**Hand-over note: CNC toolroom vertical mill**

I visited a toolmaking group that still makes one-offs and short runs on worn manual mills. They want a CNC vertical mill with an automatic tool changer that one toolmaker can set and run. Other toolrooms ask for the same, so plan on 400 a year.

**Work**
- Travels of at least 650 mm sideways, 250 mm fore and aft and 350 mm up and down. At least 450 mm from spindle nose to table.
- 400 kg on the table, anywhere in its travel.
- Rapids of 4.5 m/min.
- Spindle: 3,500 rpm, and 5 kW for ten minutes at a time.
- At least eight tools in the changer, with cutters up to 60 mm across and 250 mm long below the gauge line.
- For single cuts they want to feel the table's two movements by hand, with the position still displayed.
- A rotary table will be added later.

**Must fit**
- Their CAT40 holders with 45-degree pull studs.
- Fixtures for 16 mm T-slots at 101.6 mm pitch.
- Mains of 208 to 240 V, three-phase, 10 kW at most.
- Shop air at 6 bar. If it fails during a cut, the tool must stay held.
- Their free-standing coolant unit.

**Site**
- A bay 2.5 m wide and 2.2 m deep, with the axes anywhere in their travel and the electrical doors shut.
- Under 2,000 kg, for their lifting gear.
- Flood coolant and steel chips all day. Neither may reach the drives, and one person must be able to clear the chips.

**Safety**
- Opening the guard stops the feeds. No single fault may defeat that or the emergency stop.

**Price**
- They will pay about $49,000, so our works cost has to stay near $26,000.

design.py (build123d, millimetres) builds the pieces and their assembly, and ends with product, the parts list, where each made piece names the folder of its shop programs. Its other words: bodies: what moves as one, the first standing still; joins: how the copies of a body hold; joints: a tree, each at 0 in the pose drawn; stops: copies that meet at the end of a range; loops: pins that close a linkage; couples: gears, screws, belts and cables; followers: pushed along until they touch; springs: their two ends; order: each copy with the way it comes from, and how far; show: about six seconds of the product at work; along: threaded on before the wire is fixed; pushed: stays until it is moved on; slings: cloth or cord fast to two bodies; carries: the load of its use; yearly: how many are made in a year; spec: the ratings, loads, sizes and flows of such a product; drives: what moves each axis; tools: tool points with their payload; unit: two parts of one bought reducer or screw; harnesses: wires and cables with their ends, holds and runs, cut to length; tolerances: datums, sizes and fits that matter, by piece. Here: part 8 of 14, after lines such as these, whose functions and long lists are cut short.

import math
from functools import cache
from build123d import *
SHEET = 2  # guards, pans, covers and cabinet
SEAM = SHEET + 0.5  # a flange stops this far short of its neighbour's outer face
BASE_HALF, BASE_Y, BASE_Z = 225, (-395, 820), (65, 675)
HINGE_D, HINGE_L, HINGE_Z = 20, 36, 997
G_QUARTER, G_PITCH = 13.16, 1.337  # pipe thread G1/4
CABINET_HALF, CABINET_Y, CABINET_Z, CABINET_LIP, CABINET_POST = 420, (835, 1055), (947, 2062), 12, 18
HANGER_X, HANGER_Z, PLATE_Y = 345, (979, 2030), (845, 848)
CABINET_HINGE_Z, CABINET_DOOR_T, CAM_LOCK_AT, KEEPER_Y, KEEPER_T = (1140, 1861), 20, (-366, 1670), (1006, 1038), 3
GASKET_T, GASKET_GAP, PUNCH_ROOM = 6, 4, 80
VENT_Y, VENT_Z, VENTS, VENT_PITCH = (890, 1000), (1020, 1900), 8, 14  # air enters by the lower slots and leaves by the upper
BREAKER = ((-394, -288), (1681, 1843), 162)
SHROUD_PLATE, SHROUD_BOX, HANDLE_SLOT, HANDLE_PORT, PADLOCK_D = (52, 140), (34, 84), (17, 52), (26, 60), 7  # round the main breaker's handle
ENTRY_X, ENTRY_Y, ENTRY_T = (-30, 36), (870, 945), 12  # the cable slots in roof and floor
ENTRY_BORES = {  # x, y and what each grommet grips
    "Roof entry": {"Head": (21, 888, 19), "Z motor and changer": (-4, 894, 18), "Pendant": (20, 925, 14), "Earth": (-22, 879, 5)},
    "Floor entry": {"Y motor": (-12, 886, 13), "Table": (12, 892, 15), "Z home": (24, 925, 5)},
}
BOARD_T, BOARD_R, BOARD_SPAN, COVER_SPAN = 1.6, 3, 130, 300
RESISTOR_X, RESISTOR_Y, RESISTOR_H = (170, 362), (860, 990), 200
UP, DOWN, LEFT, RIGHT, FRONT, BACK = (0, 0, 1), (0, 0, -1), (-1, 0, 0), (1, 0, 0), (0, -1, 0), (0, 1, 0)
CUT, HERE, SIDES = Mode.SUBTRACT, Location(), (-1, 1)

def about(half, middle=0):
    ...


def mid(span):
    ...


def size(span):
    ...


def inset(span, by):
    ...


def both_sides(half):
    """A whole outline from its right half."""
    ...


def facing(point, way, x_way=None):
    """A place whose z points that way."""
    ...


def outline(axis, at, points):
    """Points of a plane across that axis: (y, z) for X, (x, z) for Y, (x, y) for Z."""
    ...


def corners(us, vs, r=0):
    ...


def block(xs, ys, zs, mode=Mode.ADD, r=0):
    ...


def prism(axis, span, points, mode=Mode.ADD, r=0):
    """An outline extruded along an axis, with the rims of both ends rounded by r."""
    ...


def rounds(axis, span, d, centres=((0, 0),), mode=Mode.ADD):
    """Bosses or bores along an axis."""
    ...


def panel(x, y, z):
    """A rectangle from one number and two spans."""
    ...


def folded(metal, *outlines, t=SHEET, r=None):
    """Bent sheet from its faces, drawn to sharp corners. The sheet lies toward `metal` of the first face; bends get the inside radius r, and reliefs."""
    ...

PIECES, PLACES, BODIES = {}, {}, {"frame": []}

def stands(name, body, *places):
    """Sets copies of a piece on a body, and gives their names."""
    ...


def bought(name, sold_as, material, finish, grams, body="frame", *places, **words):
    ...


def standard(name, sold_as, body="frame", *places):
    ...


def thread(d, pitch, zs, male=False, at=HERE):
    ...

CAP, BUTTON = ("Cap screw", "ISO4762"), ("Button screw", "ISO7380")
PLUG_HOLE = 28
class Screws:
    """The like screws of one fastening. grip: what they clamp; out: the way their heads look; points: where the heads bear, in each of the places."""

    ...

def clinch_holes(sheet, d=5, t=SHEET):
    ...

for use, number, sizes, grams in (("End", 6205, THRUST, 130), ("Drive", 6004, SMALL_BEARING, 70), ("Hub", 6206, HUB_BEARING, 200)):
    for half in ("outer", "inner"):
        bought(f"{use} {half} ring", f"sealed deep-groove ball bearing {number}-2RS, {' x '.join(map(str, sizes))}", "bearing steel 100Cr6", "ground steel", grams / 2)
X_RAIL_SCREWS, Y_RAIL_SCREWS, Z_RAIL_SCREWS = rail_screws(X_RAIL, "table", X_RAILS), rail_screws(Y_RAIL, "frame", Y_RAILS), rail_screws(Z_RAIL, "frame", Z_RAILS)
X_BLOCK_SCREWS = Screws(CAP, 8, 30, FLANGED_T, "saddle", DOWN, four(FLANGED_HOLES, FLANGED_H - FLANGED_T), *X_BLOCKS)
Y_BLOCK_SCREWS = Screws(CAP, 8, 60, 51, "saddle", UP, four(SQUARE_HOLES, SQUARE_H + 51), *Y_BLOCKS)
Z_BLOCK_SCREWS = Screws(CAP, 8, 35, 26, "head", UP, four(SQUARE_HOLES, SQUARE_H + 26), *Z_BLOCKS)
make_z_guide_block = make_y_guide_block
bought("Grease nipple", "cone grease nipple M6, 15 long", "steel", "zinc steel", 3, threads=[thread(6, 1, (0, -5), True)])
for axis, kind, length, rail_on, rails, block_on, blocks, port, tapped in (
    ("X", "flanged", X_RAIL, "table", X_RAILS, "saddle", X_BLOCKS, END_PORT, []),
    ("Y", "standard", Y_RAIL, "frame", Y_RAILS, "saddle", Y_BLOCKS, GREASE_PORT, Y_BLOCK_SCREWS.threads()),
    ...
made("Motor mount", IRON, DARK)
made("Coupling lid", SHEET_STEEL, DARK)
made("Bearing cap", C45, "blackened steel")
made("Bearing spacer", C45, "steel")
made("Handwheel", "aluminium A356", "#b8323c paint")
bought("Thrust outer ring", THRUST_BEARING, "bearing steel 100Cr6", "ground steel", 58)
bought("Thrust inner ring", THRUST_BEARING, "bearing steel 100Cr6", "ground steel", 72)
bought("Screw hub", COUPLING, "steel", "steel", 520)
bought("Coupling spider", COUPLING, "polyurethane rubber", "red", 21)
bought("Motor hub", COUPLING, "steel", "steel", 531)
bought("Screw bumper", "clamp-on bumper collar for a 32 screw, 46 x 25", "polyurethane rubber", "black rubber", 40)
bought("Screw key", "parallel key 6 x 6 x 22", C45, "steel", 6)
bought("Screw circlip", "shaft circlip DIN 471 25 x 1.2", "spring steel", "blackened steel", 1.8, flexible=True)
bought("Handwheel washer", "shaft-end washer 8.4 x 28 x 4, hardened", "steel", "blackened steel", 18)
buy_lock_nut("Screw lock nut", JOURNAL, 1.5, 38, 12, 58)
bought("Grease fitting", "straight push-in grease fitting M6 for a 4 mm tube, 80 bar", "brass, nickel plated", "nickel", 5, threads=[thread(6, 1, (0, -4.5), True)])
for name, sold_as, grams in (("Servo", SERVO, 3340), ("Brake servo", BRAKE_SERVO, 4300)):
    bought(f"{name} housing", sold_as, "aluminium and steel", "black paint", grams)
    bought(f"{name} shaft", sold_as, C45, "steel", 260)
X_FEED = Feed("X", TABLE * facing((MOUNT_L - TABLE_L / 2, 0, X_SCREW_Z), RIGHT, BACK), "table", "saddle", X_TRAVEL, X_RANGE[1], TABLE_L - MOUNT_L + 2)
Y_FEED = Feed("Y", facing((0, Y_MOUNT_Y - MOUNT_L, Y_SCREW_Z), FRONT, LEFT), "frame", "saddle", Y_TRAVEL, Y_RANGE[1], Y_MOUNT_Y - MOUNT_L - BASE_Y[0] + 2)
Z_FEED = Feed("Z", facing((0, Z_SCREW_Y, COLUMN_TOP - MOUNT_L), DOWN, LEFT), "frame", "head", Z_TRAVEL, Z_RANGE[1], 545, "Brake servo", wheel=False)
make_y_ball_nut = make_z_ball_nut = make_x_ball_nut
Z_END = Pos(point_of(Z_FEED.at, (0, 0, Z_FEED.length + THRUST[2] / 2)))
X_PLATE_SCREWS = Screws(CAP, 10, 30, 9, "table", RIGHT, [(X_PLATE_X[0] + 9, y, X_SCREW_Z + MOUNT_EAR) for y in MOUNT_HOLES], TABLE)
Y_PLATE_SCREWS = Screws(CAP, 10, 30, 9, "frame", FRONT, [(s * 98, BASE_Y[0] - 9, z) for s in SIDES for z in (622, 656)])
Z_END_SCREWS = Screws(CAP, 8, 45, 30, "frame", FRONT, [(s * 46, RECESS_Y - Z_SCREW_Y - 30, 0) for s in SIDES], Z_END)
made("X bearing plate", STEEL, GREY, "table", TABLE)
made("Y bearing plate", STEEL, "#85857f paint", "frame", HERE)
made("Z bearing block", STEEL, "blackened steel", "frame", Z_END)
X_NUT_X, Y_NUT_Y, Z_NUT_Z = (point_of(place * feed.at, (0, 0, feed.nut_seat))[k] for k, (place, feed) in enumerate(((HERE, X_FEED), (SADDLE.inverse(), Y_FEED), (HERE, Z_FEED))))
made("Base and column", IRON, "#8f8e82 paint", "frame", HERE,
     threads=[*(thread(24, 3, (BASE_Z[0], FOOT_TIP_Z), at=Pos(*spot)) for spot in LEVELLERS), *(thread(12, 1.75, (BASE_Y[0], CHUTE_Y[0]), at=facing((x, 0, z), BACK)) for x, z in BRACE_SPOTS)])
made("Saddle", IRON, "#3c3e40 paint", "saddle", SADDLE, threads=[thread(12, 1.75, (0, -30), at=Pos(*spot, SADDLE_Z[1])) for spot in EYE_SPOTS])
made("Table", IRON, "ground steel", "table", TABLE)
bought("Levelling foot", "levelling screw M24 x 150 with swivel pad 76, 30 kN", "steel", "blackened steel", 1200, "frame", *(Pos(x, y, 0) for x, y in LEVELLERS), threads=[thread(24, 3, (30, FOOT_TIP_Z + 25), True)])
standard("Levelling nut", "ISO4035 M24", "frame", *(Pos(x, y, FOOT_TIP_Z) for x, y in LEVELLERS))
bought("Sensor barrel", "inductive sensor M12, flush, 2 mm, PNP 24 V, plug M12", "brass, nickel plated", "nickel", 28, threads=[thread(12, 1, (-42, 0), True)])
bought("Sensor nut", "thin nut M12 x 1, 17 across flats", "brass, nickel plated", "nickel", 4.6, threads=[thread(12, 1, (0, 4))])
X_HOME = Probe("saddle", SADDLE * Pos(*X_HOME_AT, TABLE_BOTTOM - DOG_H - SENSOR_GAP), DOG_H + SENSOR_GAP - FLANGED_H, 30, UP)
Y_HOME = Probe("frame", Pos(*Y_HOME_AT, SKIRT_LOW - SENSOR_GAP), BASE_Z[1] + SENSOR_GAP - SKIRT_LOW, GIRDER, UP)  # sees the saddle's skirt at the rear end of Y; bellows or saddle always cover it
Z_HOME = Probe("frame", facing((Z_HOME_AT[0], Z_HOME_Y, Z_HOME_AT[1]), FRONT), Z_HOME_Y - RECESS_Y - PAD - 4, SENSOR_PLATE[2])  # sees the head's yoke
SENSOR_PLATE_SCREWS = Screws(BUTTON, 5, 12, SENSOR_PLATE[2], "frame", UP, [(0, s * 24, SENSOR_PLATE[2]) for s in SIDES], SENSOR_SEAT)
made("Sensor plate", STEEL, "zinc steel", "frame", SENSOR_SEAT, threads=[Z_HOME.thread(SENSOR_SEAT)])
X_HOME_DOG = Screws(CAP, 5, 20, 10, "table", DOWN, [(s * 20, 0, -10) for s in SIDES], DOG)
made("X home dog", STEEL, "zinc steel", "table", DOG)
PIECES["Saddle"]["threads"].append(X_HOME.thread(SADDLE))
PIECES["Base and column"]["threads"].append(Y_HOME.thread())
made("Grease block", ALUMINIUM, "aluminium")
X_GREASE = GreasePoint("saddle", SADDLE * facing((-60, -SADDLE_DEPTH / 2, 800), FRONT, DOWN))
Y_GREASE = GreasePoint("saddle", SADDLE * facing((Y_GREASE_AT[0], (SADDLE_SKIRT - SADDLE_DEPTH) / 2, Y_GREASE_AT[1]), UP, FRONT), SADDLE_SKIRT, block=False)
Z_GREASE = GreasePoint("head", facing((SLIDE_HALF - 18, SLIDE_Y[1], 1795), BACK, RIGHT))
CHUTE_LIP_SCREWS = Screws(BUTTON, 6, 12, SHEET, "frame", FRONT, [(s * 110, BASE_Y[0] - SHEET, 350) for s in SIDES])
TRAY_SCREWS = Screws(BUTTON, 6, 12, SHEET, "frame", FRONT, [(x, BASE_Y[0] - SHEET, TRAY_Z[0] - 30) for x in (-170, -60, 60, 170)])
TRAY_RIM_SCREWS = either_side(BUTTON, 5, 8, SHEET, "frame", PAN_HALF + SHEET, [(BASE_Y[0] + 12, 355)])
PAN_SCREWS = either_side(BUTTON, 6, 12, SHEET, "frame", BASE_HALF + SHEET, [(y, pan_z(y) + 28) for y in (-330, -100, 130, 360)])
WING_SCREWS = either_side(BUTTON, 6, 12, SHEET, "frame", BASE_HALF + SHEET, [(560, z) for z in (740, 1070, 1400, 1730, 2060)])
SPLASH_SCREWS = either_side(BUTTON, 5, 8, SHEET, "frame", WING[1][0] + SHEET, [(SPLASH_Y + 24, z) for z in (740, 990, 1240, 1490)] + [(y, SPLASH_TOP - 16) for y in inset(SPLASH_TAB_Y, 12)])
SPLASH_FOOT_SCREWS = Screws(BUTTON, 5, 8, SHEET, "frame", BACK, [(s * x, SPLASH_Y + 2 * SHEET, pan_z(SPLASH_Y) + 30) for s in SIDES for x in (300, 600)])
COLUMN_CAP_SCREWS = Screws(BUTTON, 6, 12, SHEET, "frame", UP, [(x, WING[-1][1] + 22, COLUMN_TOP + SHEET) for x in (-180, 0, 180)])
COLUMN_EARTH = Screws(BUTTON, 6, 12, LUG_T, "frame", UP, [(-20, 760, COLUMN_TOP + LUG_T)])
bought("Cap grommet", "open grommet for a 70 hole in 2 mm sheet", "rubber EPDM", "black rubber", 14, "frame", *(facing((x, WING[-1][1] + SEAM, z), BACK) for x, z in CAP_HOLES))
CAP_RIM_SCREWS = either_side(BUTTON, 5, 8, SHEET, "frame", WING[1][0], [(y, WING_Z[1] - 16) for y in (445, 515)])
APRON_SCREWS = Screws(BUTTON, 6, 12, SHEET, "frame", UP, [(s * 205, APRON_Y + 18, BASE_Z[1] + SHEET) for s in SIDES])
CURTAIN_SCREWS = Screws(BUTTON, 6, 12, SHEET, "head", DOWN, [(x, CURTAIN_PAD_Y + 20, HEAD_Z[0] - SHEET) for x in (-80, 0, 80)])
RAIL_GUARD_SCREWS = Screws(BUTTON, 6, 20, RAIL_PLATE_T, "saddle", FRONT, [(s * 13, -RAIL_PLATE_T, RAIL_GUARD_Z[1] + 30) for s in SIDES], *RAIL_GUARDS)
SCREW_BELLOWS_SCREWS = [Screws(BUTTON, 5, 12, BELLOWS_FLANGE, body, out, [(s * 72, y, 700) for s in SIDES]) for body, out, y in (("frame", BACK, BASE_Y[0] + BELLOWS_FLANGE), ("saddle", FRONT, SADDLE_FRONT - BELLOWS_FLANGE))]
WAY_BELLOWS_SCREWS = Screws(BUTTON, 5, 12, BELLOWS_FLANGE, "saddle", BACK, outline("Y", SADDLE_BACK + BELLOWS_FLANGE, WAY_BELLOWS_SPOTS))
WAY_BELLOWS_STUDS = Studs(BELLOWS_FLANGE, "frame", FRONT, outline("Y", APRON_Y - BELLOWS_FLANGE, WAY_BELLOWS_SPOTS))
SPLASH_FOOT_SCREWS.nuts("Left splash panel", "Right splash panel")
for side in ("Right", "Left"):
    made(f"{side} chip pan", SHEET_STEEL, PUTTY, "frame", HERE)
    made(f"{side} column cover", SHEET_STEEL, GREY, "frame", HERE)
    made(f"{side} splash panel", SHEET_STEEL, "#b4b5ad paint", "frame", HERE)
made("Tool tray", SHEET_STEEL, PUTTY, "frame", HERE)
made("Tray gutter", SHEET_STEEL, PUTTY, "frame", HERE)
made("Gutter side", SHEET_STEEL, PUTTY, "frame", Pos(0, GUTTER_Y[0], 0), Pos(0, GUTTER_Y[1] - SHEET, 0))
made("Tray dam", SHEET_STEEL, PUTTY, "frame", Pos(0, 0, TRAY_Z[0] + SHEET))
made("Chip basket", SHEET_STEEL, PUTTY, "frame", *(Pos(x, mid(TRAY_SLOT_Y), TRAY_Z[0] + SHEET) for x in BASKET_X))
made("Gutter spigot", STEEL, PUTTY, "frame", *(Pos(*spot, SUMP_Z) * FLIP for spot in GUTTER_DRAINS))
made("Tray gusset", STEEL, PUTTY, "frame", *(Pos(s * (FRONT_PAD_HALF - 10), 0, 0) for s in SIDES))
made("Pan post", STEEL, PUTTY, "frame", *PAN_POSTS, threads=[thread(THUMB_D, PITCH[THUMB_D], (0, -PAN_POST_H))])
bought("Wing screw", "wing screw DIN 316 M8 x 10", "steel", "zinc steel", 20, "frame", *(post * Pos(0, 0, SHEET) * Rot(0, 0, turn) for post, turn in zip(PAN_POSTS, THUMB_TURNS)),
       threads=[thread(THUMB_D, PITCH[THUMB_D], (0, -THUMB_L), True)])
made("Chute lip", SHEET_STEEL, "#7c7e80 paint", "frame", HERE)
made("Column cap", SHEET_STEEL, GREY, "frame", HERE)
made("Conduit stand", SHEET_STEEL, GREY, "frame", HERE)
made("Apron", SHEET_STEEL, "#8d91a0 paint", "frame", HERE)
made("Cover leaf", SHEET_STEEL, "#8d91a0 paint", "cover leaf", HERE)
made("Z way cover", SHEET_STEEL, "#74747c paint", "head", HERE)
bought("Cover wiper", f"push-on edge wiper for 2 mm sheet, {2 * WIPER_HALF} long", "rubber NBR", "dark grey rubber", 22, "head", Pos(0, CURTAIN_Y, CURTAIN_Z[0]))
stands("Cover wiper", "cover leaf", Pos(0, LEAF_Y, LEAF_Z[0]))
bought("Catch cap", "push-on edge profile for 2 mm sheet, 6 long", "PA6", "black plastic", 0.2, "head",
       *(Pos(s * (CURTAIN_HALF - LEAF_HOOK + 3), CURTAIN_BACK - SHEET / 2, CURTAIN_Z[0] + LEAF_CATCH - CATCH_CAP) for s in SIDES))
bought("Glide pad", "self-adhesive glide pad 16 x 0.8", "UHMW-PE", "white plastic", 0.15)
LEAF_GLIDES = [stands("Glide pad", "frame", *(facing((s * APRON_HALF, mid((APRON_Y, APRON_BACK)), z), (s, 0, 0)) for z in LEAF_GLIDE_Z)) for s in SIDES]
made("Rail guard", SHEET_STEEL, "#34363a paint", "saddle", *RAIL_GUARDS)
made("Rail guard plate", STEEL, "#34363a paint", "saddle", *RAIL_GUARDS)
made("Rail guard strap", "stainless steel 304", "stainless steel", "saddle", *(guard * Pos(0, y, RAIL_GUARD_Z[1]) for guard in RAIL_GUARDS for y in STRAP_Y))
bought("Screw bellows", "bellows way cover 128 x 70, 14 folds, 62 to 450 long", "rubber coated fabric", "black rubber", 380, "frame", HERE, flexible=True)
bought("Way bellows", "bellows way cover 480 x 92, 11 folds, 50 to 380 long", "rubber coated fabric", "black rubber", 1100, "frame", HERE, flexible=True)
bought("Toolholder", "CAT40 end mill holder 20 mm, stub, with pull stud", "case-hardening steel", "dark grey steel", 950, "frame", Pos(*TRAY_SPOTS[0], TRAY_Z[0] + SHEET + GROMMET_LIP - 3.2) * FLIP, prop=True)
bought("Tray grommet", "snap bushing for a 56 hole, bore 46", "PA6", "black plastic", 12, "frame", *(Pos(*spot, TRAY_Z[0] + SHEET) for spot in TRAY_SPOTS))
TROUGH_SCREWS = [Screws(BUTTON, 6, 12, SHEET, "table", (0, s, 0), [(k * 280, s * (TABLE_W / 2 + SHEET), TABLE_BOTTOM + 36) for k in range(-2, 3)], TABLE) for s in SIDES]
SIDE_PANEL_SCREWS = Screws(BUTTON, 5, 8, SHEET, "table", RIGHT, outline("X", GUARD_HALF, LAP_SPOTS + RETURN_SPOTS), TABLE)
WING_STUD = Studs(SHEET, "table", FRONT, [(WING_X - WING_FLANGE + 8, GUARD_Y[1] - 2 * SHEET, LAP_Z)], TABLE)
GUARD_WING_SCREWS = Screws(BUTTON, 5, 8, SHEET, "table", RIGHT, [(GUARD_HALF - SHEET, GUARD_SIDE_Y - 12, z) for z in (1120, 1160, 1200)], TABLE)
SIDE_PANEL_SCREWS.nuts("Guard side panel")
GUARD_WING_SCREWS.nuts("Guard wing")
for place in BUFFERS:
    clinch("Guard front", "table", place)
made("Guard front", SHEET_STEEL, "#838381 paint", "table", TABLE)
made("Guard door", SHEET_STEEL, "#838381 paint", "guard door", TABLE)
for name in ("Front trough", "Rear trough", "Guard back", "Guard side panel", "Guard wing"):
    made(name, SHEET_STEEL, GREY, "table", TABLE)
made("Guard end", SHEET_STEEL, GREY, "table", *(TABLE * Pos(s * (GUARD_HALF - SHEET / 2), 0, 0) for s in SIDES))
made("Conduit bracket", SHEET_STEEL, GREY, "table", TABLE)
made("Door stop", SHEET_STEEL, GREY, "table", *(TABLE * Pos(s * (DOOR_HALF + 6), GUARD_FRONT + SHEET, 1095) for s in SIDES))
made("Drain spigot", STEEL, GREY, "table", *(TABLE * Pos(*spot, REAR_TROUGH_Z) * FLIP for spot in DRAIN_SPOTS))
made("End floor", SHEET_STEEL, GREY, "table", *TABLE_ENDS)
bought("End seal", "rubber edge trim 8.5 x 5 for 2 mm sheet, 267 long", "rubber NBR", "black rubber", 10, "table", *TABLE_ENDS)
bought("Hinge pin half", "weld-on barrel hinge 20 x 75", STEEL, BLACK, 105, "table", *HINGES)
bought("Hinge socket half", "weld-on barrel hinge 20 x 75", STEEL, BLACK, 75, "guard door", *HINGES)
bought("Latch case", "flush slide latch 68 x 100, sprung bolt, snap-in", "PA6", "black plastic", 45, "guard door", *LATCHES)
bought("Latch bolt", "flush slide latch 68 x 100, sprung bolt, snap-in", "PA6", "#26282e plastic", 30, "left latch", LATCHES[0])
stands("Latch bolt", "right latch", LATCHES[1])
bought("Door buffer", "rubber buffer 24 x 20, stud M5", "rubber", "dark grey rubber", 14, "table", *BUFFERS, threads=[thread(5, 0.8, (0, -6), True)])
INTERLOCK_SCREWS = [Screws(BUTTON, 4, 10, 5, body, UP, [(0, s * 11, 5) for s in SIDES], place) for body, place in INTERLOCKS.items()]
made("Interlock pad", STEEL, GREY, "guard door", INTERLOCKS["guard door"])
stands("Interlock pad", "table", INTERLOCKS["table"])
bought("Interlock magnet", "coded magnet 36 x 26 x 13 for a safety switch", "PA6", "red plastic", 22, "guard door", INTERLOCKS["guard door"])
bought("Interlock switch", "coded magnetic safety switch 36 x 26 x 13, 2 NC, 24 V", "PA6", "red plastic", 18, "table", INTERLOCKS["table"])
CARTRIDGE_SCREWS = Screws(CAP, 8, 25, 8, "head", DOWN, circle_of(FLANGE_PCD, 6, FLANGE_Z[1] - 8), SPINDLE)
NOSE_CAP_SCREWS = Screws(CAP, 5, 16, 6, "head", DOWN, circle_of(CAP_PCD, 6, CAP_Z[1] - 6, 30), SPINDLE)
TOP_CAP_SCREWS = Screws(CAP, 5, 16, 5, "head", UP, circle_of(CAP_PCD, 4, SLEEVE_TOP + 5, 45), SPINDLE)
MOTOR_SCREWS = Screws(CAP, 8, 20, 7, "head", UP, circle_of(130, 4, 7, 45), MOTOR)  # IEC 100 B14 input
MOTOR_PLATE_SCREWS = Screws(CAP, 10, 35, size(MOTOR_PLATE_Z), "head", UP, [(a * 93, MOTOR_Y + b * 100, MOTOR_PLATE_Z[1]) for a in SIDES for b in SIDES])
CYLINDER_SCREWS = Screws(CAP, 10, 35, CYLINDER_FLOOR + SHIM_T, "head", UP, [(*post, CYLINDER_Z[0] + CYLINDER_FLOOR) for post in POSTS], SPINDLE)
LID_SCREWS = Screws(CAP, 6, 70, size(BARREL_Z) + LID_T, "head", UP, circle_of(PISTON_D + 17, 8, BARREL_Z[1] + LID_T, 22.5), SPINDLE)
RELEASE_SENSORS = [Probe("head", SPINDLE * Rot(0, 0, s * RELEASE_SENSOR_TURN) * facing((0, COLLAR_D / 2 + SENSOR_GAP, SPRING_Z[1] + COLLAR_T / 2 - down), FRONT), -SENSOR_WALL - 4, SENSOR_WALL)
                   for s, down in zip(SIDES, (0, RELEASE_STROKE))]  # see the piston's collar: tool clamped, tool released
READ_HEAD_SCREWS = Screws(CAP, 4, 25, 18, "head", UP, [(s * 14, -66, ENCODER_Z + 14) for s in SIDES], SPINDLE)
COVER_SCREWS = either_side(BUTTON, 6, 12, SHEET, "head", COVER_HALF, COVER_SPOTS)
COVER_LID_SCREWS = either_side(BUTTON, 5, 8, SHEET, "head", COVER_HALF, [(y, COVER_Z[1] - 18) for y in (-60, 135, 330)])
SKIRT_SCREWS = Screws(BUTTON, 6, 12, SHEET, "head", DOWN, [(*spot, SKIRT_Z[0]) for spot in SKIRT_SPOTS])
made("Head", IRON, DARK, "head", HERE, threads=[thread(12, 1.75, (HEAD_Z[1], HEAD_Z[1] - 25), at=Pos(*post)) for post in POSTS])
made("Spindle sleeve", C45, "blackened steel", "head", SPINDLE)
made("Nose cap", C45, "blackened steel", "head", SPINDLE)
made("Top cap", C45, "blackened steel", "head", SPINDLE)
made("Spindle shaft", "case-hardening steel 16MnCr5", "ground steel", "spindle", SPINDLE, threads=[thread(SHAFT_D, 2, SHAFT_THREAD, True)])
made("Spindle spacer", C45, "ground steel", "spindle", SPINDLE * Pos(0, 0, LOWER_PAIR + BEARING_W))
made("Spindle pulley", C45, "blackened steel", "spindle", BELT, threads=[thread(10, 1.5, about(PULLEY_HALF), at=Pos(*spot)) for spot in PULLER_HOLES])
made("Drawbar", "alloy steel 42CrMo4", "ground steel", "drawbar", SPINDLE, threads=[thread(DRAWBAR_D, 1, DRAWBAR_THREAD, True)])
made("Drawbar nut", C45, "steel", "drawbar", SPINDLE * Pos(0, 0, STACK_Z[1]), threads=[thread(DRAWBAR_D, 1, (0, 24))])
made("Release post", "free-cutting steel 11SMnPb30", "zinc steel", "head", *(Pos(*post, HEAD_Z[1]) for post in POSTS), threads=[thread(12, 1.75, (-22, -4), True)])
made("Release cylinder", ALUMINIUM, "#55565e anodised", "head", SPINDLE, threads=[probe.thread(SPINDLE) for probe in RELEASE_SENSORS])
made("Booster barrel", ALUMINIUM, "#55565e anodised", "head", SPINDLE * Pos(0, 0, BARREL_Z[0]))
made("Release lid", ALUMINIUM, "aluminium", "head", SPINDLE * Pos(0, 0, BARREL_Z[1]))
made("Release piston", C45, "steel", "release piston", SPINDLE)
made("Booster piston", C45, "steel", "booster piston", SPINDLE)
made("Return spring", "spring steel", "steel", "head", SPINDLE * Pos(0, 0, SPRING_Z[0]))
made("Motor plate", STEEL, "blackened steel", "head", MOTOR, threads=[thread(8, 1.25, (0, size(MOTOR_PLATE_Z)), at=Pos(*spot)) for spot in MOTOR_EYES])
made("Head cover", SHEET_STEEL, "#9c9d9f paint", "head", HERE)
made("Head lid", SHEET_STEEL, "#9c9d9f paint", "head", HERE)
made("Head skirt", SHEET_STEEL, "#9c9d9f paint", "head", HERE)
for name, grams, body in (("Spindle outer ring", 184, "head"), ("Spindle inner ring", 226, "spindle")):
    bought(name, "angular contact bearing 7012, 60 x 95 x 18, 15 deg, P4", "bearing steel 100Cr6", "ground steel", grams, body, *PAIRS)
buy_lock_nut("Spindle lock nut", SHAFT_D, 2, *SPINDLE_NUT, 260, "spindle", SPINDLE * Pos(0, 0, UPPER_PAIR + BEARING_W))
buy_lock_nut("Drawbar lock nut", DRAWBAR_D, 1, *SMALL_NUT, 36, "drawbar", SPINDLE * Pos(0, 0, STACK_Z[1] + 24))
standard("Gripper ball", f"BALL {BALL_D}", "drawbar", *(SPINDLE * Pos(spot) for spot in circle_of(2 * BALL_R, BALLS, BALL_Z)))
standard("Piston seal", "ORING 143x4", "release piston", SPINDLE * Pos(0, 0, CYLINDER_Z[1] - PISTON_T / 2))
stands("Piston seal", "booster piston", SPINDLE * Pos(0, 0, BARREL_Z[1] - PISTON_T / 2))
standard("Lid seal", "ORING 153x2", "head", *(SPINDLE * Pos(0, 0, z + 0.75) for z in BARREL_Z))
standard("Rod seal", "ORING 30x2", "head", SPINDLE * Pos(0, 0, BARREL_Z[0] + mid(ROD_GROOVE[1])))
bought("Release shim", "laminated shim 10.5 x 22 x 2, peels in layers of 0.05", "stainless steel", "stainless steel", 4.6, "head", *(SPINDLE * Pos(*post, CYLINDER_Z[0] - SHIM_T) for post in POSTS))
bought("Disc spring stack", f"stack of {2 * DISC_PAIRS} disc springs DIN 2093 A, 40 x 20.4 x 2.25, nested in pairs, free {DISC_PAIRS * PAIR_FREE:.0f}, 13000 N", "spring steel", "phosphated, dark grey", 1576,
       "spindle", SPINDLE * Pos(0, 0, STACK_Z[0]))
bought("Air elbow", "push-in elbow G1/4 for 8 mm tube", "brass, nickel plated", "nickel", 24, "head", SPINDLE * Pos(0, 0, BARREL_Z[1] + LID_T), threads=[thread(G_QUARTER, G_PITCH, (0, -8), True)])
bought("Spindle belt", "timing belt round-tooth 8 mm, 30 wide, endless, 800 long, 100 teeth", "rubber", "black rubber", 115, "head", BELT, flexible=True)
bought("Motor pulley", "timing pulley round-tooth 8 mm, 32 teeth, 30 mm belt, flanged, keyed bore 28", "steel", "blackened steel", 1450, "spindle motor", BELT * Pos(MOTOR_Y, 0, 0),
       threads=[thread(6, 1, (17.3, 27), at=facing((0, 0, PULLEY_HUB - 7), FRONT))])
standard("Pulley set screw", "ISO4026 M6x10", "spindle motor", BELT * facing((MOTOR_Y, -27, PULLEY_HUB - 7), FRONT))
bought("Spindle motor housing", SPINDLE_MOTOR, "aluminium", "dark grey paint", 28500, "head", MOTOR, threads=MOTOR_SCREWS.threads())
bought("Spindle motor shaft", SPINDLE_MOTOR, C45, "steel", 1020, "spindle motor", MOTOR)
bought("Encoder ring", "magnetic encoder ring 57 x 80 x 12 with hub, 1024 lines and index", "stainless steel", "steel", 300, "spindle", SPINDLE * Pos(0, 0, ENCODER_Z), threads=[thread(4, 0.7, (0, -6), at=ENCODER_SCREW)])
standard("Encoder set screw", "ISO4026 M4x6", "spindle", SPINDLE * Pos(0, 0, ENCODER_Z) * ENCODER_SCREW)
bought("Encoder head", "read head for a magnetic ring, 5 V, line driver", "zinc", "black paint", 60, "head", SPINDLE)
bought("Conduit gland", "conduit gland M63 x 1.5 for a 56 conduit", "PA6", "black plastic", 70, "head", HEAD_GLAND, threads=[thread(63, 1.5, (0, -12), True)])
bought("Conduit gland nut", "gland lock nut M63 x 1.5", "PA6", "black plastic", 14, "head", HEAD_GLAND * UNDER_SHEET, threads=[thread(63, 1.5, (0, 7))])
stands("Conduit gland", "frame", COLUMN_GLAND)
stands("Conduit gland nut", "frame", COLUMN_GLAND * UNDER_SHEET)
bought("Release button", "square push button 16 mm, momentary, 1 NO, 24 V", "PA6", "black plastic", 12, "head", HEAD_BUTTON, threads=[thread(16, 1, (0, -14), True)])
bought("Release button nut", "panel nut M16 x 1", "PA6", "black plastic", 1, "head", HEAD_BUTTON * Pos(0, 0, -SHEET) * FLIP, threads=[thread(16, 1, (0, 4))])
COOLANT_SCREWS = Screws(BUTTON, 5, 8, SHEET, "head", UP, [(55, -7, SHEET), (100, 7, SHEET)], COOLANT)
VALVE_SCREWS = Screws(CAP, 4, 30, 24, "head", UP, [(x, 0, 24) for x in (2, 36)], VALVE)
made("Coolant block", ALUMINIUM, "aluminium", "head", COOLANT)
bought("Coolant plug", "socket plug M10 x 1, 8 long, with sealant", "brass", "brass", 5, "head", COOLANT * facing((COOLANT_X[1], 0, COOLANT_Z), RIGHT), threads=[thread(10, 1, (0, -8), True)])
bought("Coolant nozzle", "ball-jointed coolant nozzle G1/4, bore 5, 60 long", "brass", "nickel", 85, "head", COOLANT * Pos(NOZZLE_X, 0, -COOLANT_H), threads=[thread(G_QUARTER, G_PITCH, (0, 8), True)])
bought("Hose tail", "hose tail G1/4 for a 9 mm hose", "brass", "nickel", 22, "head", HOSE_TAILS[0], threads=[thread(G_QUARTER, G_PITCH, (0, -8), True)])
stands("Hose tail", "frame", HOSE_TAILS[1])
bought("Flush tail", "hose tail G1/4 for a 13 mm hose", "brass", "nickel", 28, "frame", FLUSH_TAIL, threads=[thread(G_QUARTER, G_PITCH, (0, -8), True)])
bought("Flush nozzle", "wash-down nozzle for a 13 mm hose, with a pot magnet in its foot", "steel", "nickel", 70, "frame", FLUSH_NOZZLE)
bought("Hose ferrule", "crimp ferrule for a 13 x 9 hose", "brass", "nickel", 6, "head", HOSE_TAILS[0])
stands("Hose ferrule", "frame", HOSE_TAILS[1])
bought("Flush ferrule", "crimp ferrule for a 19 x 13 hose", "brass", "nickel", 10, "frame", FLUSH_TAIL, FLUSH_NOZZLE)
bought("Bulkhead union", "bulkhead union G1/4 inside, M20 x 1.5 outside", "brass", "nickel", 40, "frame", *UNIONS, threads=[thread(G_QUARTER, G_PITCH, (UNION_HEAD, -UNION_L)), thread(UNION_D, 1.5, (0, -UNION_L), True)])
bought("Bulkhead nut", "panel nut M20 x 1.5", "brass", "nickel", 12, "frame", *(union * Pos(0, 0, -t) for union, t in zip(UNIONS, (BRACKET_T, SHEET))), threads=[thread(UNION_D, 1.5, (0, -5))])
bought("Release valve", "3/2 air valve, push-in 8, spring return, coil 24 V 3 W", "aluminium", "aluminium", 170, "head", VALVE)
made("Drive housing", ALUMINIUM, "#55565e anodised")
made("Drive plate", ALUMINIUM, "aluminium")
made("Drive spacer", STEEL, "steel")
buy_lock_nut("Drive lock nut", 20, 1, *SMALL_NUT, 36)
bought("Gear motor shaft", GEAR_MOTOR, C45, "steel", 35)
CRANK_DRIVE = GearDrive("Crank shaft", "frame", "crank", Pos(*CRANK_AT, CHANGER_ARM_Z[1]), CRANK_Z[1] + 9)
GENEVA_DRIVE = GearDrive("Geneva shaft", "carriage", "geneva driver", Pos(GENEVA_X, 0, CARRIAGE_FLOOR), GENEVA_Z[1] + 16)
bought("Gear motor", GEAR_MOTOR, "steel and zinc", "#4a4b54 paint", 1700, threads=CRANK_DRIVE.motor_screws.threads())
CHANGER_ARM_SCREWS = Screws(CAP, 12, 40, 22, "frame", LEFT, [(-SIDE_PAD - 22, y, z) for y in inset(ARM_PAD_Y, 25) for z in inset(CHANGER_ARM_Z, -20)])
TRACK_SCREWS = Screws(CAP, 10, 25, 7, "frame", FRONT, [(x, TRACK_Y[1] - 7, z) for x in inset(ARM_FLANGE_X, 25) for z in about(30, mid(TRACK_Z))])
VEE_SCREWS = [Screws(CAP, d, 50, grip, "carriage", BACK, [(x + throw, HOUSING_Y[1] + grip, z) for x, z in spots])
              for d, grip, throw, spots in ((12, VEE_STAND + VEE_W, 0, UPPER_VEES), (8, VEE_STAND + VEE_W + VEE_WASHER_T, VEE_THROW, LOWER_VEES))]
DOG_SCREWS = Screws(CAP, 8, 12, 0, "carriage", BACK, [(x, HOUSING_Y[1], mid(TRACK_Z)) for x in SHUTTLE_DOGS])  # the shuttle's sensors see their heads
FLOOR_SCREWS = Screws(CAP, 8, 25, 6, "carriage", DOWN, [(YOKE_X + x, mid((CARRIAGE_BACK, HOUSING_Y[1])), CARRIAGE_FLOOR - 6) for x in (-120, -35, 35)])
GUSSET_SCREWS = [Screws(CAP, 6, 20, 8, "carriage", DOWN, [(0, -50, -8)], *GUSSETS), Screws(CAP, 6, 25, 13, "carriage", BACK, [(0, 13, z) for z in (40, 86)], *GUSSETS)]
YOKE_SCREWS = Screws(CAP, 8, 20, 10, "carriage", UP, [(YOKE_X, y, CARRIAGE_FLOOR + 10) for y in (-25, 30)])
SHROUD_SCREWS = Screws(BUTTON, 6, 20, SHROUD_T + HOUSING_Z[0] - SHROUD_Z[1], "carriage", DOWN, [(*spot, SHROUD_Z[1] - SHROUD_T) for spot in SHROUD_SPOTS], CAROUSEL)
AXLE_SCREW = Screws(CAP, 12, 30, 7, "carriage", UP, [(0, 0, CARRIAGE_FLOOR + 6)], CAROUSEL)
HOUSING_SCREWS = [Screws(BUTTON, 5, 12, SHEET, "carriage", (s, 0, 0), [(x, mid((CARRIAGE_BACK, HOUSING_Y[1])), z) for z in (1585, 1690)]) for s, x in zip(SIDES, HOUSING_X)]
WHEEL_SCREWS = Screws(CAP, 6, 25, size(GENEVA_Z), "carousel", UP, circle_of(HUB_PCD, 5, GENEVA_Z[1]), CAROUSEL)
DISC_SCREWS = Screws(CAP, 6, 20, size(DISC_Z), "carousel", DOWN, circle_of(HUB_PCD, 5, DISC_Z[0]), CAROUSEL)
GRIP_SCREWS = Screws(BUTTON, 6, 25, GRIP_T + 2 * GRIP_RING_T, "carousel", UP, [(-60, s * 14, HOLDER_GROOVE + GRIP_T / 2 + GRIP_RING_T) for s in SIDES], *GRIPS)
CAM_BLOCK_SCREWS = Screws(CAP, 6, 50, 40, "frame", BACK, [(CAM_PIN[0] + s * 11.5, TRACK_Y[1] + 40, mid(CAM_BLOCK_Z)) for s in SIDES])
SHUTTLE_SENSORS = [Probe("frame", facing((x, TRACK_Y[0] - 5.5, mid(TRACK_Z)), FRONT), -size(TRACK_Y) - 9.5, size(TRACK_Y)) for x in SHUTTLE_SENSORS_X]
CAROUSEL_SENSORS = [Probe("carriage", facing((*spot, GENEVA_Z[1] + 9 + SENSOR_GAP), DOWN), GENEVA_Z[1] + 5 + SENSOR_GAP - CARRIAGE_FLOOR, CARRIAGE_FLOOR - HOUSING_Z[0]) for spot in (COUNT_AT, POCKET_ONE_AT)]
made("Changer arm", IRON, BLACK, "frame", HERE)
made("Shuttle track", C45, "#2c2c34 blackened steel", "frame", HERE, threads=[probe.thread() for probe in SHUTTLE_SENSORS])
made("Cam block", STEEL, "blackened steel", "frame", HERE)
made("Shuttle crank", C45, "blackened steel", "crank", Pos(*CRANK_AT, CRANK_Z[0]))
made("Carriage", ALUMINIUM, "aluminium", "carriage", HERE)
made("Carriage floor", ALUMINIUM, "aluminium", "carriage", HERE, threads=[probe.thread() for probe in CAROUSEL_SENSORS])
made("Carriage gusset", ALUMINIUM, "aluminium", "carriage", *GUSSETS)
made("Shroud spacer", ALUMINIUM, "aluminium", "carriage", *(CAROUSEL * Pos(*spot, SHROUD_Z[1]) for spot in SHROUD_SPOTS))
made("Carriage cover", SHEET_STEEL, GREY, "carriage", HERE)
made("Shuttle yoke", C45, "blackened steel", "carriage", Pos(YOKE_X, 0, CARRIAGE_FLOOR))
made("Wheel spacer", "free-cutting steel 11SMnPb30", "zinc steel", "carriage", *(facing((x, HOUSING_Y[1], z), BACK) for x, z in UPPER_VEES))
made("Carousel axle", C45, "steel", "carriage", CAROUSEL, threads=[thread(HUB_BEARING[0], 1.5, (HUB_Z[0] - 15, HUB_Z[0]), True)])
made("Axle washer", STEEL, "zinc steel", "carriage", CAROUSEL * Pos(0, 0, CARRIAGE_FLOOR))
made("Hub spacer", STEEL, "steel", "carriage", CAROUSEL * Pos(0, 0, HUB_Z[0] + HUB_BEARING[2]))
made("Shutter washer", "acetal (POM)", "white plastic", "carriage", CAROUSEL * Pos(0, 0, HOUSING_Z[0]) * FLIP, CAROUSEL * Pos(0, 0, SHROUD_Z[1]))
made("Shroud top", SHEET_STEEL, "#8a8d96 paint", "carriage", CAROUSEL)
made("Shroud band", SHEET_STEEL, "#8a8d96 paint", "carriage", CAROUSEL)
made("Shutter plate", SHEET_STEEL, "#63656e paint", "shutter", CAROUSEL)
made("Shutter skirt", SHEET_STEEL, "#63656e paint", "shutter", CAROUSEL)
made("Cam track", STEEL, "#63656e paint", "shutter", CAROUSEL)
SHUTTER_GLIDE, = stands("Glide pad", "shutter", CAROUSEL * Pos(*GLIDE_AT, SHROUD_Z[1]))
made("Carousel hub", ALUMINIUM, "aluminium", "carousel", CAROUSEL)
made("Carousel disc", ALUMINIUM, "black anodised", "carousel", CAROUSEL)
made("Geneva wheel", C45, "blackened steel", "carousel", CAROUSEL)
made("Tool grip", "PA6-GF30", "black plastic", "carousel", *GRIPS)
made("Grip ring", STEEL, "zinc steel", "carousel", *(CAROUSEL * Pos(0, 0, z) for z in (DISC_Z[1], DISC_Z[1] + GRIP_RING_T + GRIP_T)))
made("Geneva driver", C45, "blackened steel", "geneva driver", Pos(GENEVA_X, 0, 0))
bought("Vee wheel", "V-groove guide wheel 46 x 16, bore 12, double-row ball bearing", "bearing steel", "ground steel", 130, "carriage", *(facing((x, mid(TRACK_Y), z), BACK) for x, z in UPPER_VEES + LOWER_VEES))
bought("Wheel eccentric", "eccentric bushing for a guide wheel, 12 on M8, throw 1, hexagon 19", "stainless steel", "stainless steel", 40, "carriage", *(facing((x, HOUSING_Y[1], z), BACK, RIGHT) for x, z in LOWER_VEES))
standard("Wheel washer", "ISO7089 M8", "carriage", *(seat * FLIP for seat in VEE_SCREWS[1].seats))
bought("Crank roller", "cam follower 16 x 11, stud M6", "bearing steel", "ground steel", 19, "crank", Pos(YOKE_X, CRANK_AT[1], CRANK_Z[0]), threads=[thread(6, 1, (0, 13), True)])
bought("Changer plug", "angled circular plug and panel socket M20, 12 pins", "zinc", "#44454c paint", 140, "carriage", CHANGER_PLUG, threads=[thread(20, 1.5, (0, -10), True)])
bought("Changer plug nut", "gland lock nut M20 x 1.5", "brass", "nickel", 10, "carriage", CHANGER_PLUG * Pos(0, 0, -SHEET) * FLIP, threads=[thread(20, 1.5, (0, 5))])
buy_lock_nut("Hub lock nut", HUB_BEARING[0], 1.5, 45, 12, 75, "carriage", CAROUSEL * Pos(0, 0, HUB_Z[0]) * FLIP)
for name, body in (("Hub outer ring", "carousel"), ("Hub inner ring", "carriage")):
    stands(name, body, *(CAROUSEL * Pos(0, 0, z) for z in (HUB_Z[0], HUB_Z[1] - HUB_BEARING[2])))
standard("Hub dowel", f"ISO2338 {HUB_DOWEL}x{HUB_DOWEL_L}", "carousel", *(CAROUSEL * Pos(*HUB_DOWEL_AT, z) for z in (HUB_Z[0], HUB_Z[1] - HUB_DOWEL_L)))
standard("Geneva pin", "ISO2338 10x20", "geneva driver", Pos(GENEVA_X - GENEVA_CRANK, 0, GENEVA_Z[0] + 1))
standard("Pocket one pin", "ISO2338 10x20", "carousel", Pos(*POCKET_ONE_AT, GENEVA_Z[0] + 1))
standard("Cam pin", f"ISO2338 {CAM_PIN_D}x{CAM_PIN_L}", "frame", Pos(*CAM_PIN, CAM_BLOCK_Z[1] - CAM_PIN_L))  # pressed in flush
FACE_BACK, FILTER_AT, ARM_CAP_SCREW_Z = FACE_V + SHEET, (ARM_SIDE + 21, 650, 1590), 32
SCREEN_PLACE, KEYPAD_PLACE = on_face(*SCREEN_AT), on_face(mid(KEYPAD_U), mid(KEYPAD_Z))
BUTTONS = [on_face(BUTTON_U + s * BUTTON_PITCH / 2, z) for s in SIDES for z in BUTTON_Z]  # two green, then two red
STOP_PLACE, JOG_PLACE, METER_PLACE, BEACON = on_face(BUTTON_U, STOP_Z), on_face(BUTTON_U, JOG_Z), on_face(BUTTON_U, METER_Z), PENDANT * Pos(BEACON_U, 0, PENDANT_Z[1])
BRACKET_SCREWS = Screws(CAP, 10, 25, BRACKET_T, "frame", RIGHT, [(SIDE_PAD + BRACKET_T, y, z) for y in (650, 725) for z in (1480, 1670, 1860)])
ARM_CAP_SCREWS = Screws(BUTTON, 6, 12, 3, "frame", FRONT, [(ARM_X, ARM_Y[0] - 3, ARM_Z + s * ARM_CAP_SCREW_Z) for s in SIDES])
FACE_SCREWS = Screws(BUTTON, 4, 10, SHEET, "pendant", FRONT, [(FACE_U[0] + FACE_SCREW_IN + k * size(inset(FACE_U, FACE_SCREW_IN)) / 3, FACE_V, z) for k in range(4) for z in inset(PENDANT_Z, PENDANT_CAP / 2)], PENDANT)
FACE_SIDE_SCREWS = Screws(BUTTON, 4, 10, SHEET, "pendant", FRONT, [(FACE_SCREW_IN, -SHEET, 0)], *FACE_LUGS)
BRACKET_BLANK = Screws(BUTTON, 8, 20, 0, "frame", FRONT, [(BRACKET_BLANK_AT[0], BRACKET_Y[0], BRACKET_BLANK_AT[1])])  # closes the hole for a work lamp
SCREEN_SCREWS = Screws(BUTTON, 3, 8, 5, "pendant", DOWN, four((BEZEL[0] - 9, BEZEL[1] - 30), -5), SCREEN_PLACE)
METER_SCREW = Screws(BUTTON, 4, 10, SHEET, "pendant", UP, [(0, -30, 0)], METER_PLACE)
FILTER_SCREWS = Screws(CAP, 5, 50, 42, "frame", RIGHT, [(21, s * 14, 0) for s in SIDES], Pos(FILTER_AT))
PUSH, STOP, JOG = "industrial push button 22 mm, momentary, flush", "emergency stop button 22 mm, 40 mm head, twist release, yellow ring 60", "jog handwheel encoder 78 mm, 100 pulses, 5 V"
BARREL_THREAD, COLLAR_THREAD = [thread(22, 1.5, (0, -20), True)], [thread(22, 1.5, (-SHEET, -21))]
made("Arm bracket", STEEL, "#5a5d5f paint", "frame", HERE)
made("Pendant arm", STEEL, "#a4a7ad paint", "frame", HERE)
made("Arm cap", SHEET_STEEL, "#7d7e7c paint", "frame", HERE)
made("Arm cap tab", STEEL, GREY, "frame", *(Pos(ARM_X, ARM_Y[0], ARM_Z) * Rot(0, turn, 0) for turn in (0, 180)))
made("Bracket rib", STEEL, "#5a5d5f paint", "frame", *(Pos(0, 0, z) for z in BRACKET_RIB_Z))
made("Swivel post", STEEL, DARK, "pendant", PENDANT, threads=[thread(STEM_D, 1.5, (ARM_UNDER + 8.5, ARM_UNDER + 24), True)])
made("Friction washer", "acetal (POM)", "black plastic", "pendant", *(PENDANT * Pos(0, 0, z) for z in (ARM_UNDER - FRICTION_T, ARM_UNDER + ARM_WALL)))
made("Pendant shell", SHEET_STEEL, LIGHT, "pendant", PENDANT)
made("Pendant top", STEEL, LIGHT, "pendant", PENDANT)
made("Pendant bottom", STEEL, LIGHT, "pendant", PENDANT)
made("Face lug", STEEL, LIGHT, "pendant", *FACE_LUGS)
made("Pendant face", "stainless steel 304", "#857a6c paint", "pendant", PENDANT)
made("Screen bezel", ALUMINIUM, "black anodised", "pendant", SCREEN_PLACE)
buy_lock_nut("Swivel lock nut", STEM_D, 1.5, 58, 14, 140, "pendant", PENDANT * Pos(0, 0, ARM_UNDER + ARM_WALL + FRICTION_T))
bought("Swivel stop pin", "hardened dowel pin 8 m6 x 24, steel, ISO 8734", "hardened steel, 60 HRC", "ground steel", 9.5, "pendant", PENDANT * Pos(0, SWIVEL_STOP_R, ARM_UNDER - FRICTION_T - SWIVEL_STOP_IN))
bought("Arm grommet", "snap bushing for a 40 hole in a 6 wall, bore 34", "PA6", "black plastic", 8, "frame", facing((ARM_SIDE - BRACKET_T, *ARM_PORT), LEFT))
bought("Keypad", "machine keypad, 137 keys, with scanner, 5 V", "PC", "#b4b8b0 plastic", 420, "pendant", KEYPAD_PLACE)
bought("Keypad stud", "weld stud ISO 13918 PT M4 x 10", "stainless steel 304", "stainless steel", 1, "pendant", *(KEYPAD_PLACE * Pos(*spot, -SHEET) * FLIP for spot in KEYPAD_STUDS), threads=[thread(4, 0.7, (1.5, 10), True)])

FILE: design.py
standard("Keypad nut", "ISO4032 M4", "pendant", *(stud * Pos(0, 0, 4) for stud in PLACES["Keypad stud"]))
bought("Screen", "LCD module 10.4 inch, 640 x 480, 12 V 8 W", "glass and steel", "#d2dadc plastic", 650, "pendant", SCREEN_PLACE)
bought("Load meter", "moving-coil panel meter, rear mount, 0 to 10 V", "PC", "#c4c6c2 plastic", 70, "pendant", METER_PLACE, threads=METER_SCREW.threads())
bought("Button barrel", PUSH, "zinc", "chrome", 25, "pendant", *BUTTONS, threads=BARREL_THREAD)
bought("Green cap", PUSH, "PC", "#1f6e4c plastic", 2.5, "pendant", *BUTTONS[:2])
bought("Red cap", PUSH, "PC", "#c8323a plastic", 2.5, "pendant", *BUTTONS[2:])
bought("Contact block", "fixing collar with contact blocks, 1 NO + 1 NC, 24 V", "PA6", "grey plastic", 28, "pendant", *BUTTONS, threads=COLLAR_THREAD)
bought("Stop contact block", "fixing collar with self-monitoring contact blocks, 2 NC, positive opening, which also open when they come off the button, 24 V", "PA6", "grey plastic", 32, "pendant", STOP_PLACE,
       threads=COLLAR_THREAD)
bought("Stop collar", STOP, "PA6", "#e0aa3c plastic", 18, "pendant", STOP_PLACE, threads=BARREL_THREAD)
bought("Stop head", STOP, "PA6", "#c8281e plastic", 14, "stop button", STOP_PLACE)
bought("Jog body", JOG, "aluminium", "#77787a paint", 110, "pendant", JOG_PLACE, threads=BARREL_THREAD)
bought("Jog dial", JOG, "aluminium", "aluminium", 140, "jog dial", JOG_PLACE)
bought("Jog nut", "panel nut M22 x 1.5", "brass", "nickel", 12, "pendant", JOG_PLACE, threads=[thread(22, 1.5, (-SHEET, -SHEET - 6))])
bought("Beacon", "signal beacon 50 mm, red and green LED, 24 V 3 W, stud M20", "PC", "#a9b8cf plastic", 130, "pendant", BEACON, threads=[thread(20, 1.5, (0, -12), True)])
bought("Air regulator", "air filter-regulator G1/4, 0.5 to 10 bar, with pressure switch", "aluminium", "black paint", 420, "frame", Pos(FILTER_AT), threads=[thread(G_QUARTER, G_PITCH, (21, 8), at=facing((0, 0, -18), way)) for way in (FRONT, BACK)])
AIR_OUTLET = Pos(FILTER_AT) * facing((0, 21, -18), BACK, UP)
stands("Air elbow", "frame", AIR_OUTLET)

# ---------------------------------------------------------------- cabinet
PLATE_FACE, CABINET_X, DOOR_Y = PLATE_Y[1], about(CABINET_HALF), (CABINET_Y[1] + GASKET_GAP, CABINET_Y[1] + GASKET_GAP + CABINET_DOOR_T)
HANGER_SPOTS, TAB = [(s * HANGER_X, z) for s in SIDES for z in HANGER_Z], 14
PLUG_SPOTS, GROMMET_SPOTS, CABLE_SLOT = [(945, 1804 - 58 * k) for k in range(14)], [(-360, 900)], corners(ENTRY_X, ENTRY_Y, 10)
LEFT_PLUG_SPOTS = [(860, 1895), (860, 1990)]
SOCKET_HOLES, AIR_HOLE, SOCKET_L = (0, 1, 6, 13), 11, 20
SERIAL_SOCKET, AXIS_SOCKET, POWER_SOCKET, PUMP_SOCKET = [facing((CABINET_HALF, *PLUG_SPOTS[k]), RIGHT) for k in SOCKET_HOLES]  # programs, a fourth axis's encoder and motor, the coolant pump
HANGER_SCREWS = Screws(CAP, 8, 20, 6, "frame", BACK, [(x, BASE_Y[1] + 6, z) for x in (-180, -140, 140, 180) for z in HANGER_Z])
CABINET_SCREWS = Screws(CAP, 10, 30, PLATE_FACE + 3 - CABINET_Y[0], "frame", BACK, [(x + s * 18, PLATE_FACE + 3, z) for x, z in HANGER_SPOTS for s in SIDES])
RESISTOR_COVER_SCREWS = Screws(BUTTON, 5, 8, SHEET, "frame", UP, [(x, y, CABINET_Z[1] + SHEET) for x in inset(RESISTOR_X, 25) for y in inset(RESISTOR_Y, -12)])
RESISTOR = Pos(RESISTOR_X[0] + 60, mid(RESISTOR_Y), CABINET_Z[1])
RESISTOR_SCREWS = Screws(BUTTON, 5, 8, SHEET, "frame", UP, [(0, s * 48, SHEET) for s in SIDES], RESISTOR)
ENTRY_WALLS = {"Roof entry": (CABINET_Z[1], 1), "Floor entry": (CABINET_Z[0], -1)}  # the outer face, and the way it looks
ENTRY_SCREWS = {name: Screws(BUTTON, 5, 8, SHEET, "frame", (0, 0, -out), [(x, y, z - out * SHEET) for x in inset(ENTRY_X, -8) for y in inset(ENTRY_Y, -2)]) for name, (z, out) in ENTRY_WALLS.items()}
CABINET_HINGES = [facing((CABINET_HALF + HINGE_D / 2, CABINET_Y[1] + GASKET_GAP / 2, z), UP, LEFT) for z in CABINET_HINGE_Z]
CAM_LOCK = facing((CAM_LOCK_AT[0], DOOR_Y[1], CAM_LOCK_AT[1]), BACK, LEFT)
TONGUE_Z = about(1.5, KEEPER_Y[1] - KEEPER_T - 1.6 - DOOR_Y[1])
TONGUE_SCREW = Screws(BUTTON, 6, 12, 0, "cabinet lock", DOWN, [(0, 0, TONGUE_Z[0])], CAM_LOCK)
KEEPER_SCREWS = Screws(BUTTON, 5, 8, KEEPER_T, "frame", LEFT, [(-CABINET_HALF - KEEPER_T, KEEPER_Y[0] + 10, z) for z in about(11, CAM_LOCK_AT[1])])
KEEPER_SCREWS.nuts("Cabinet")
for screws in (RESISTOR_COVER_SCREWS, RESISTOR_SCREWS):
    screws.nuts("Cabinet roof")
PLATE_SCREWS = {}
OPTION_HOLES = {12: [(-212 + 108 * k, z) for k in (-1, 0, 1) for z in (1020, 1205)], 10: [(x, z) for x in (-163, -327) for z in (1284, 1319)]}  # for a line transformer and a longer supply
OPTION_SPOTS = [(-46, 1982), (-106, 1957), (-33, 1937), (-120, 1931), (-65, 1909), (-94, 1909), (-46, 1864), (-150, 1864), (-33, 1820), (-81, 1422), (-157, 1343), (-81, 1310),
                *((x, 1272) for x in (-38, -55, -81, -116)), (-55, 1188), (-138, 1188), (-363, 1133), (-388, 1944), (-280, 1890), (-341, 1890), (-40, 1448), (-84, 1448)]
OPTION_SCREWS = Screws(BUTTON, 5, 6, 0, "frame", BACK, [(x, PLATE_FACE, z) for x, z in OPTION_SPOTS])  # they wait in their holes for units that are fitted later


def on_plate(x, z, out=0):
    """A place on the mounting plate: x to the right and y up as seen through the door, z toward the door."""
    return facing((x, PLATE_FACE + out, z), BACK, LEFT)


def middle_of(unit, out=0):
    return on_plate(mid(unit[0]), mid(unit[1]), out)


def post_spots(unit, most=BOARD_SPAN):
    """Posts from corner to corner."""
    spans = [size(span) - 16 for span in unit[:2]]
    xs, ys = ([span * (k / math.ceil(span / most) - 0.5) for k in range(math.ceil(span / most) + 1)] for span in spans)
    return [(x, y) for x in xs for y in ys]


def hang(name, sold_as, finish, grams, unit, *places, material="steel"):
    """A bought unit that is screwed to the plate through a tab above and a tab below."""
    xs = (0,) if size(unit[0]) < 100 else about(size(unit[0]) / 2 - 20)
    bought(name, sold_as, material, finish, grams, "frame", *(places or [middle_of(unit)]))
    PLATE_SCREWS[name] = Screws(BUTTON, 5, 8, SHEET, "frame", UP, [(x, s * (size(unit[1]) + TAB) / 2, SHEET) for x in xs for s in SIDES], *PLACES[name])


def unit_foot(name, unit):
    """Draws the unit's back with its tabs, and gives its spans."""
    xs, ys = about(size(unit[0]) / 2), about(size(unit[1]) / 2)
    block(xs, inset(ys, -TAB), (0, SHEET))
    PLATE_SCREWS[name].drill()
    return xs, ys, unit[2]


def make_cabinet():
    """Back and sides; roof and floor are welded in."""
    front, back = CABINET_Y
    with BuildPart() as cabinet:
        folded(BACK, panel(CABINET_X, front, CABINET_Z), *(panel(x, CABINET_Y, CABINET_Z) for x in CABINET_X), *(panel((s * CABINET_HALF, s * (CABINET_HALF - CABINET_POST)), back, CABINET_Z) for s in SIDES))
        rounds("X", about(SHEET, CABINET_HALF), PLUG_HOLE, PLUG_SPOTS, CUT)
        rounds("X", about(SHEET, -CABINET_HALF), PLUG_HOLE, LEFT_PLUG_SPOTS, CUT)
        for z in (first + VENT_PITCH * k for first in VENT_Z for k in range(VENTS)):
            prism("X", about(SHEET, -CABINET_HALF), corners(VENT_Y, about(3, z), 2.5), CUT)
        CABINET_SCREWS.drill()
        prism("X", about(SHEET, -CABINET_HALF), corners((KEEPER_Y[1] - 2 * KEEPER_T - 0.5, KEEPER_Y[1] + 0.5), about(21, CAM_LOCK_AT[1]), 0.5), CUT)
        clinch_holes("Cabinet")
    return cabinet.part


def cabinet_end(side):
    z, (front, back), wall, lip = CABINET_Z[side > 0], CABINET_Y, CABINET_HALF - SHEET, CABINET_HALF - CABINET_POST
    folded((0, 0, -side), outline("Z", z, both_sides([(wall - SHEET, front + SHEET), (wall, front + 2 * SHEET), (wall, back - 2 * SHEET), (lip, back - 2 * SHEET), (lip, back)])),
           panel(about(lip), back, (z, z - side * CABINET_LIP)))
    prism("Z", about(SHEET, z), CABLE_SLOT, CUT)
    ENTRY_SCREWS["Roof entry" if side > 0 else "Floor entry"].drill()


def make_entry(name):
    """Shuts a cable slot from outside; each bundle is gripped in a slit grommet."""
    z, out = ENTRY_WALLS[name]
    zs = (z, z + out * ENTRY_T)
    with BuildPart() as entry:
        prism("Z", zs, corners(inset(ENTRY_X, -15), inset(ENTRY_Y, -10), 6))
        for x, y, bore in ENTRY_BORES[name].values():
            rounds("Z", zs, bore, [(x, y)], CUT)
        ENTRY_SCREWS[name].tap()
    return entry.part


def make_vent_filter():
    with BuildPart() as mat:
        prism("X", (0, 3), corners(inset(VENT_Y, -8), (-11, VENT_PITCH * (VENTS - 1) + 11), 4))
    return mat.part


def make_cabinet_roof():
    with BuildPart() as roof:
        cabinet_end(1)
        rounds("Z", about(SHEET, CABINET_Z[1]), PLUG_HOLE, GROMMET_SPOTS, CUT)
        openings("Cabinet roof")
        clinch_holes("Cabinet roof")
    return roof.part


def make_cabinet_floor():
    with BuildPart() as floor:
        cabinet_end(-1)
        openings("Cabinet floor")
    return floor.part


def make_cabinet_door():
    """A pan whose four returns lie flat on the gasket; the upright ones end short of the corners, to let the punch in."""
    (lip, skin), handle, xs = DOOR_Y, (mid(BREAKER[0]), mid(BREAKER[1])), inset(CABINET_X, SEAM)
    with BuildPart() as door:
        folded(FRONT, panel(CABINET_X, skin, CABINET_Z), *(panel(xs, DOOR_Y, z) for z in CABINET_Z), *(panel(x, DOOR_Y, inset(CABINET_Z, SEAM)) for x in CABINET_X),
               *(panel(xs, lip, zs) for zs in zip(CABINET_Z, inset(CABINET_Z, CABINET_LIP))),
               *(panel(edges, lip, inset(CABINET_Z, PUNCH_ROOM)) for edges in zip(CABINET_X, inset(CABINET_X, CABINET_LIP))))
        rounds("Y", (skin - SHEET, skin), 22.3, [CAM_LOCK_AT], CUT)
        prism("Y", (skin - SHEET, skin), corners(about(HANDLE_PORT[0] / 2, handle[0]), about(HANDLE_PORT[1] / 2, handle[1]), 2), CUT)  # the main breaker is worked from outside
    return door.part


def make_door_gasket():
    """The door squeezes it by a third."""
    ys = (CABINET_Y[1], CABINET_Y[1] + GASKET_T)
    with BuildPart() as gasket:
        prism("Y", ys, corners(CABINET_X, CABINET_Z))
        prism("Y", ys, corners(inset(CABINET_X, CABINET_LIP), inset(CABINET_Z, CABINET_LIP)), CUT)
    return gasket.part


def make_door_pocket():
    """Holds the drawings."""
    xs, zs, skin = (-10, 290), (1620, 1900), DOOR_Y[1] - SHEET
    front = skin - 34
    with BuildPart() as pocket:
        folded(BACK, outline("Y", front, [(xs[0], zs[0]), (xs[1], zs[0]), (xs[1], zs[1]), (xs[1] - 60, zs[1]), (mid(xs), zs[1] - 70), (xs[0] + 60, zs[1]), (xs[0], zs[1])]),
               *(panel(x, (front, skin), (zs[0] + SEAM, zs[1])) for x in xs), panel(xs, (front, skin), zs[0]))
        prism("Y", about(SHEET, front), corners(about(20, mid(xs)), (zs[0] + 15, zs[0] + 130), 19), CUT)
    return pocket.part
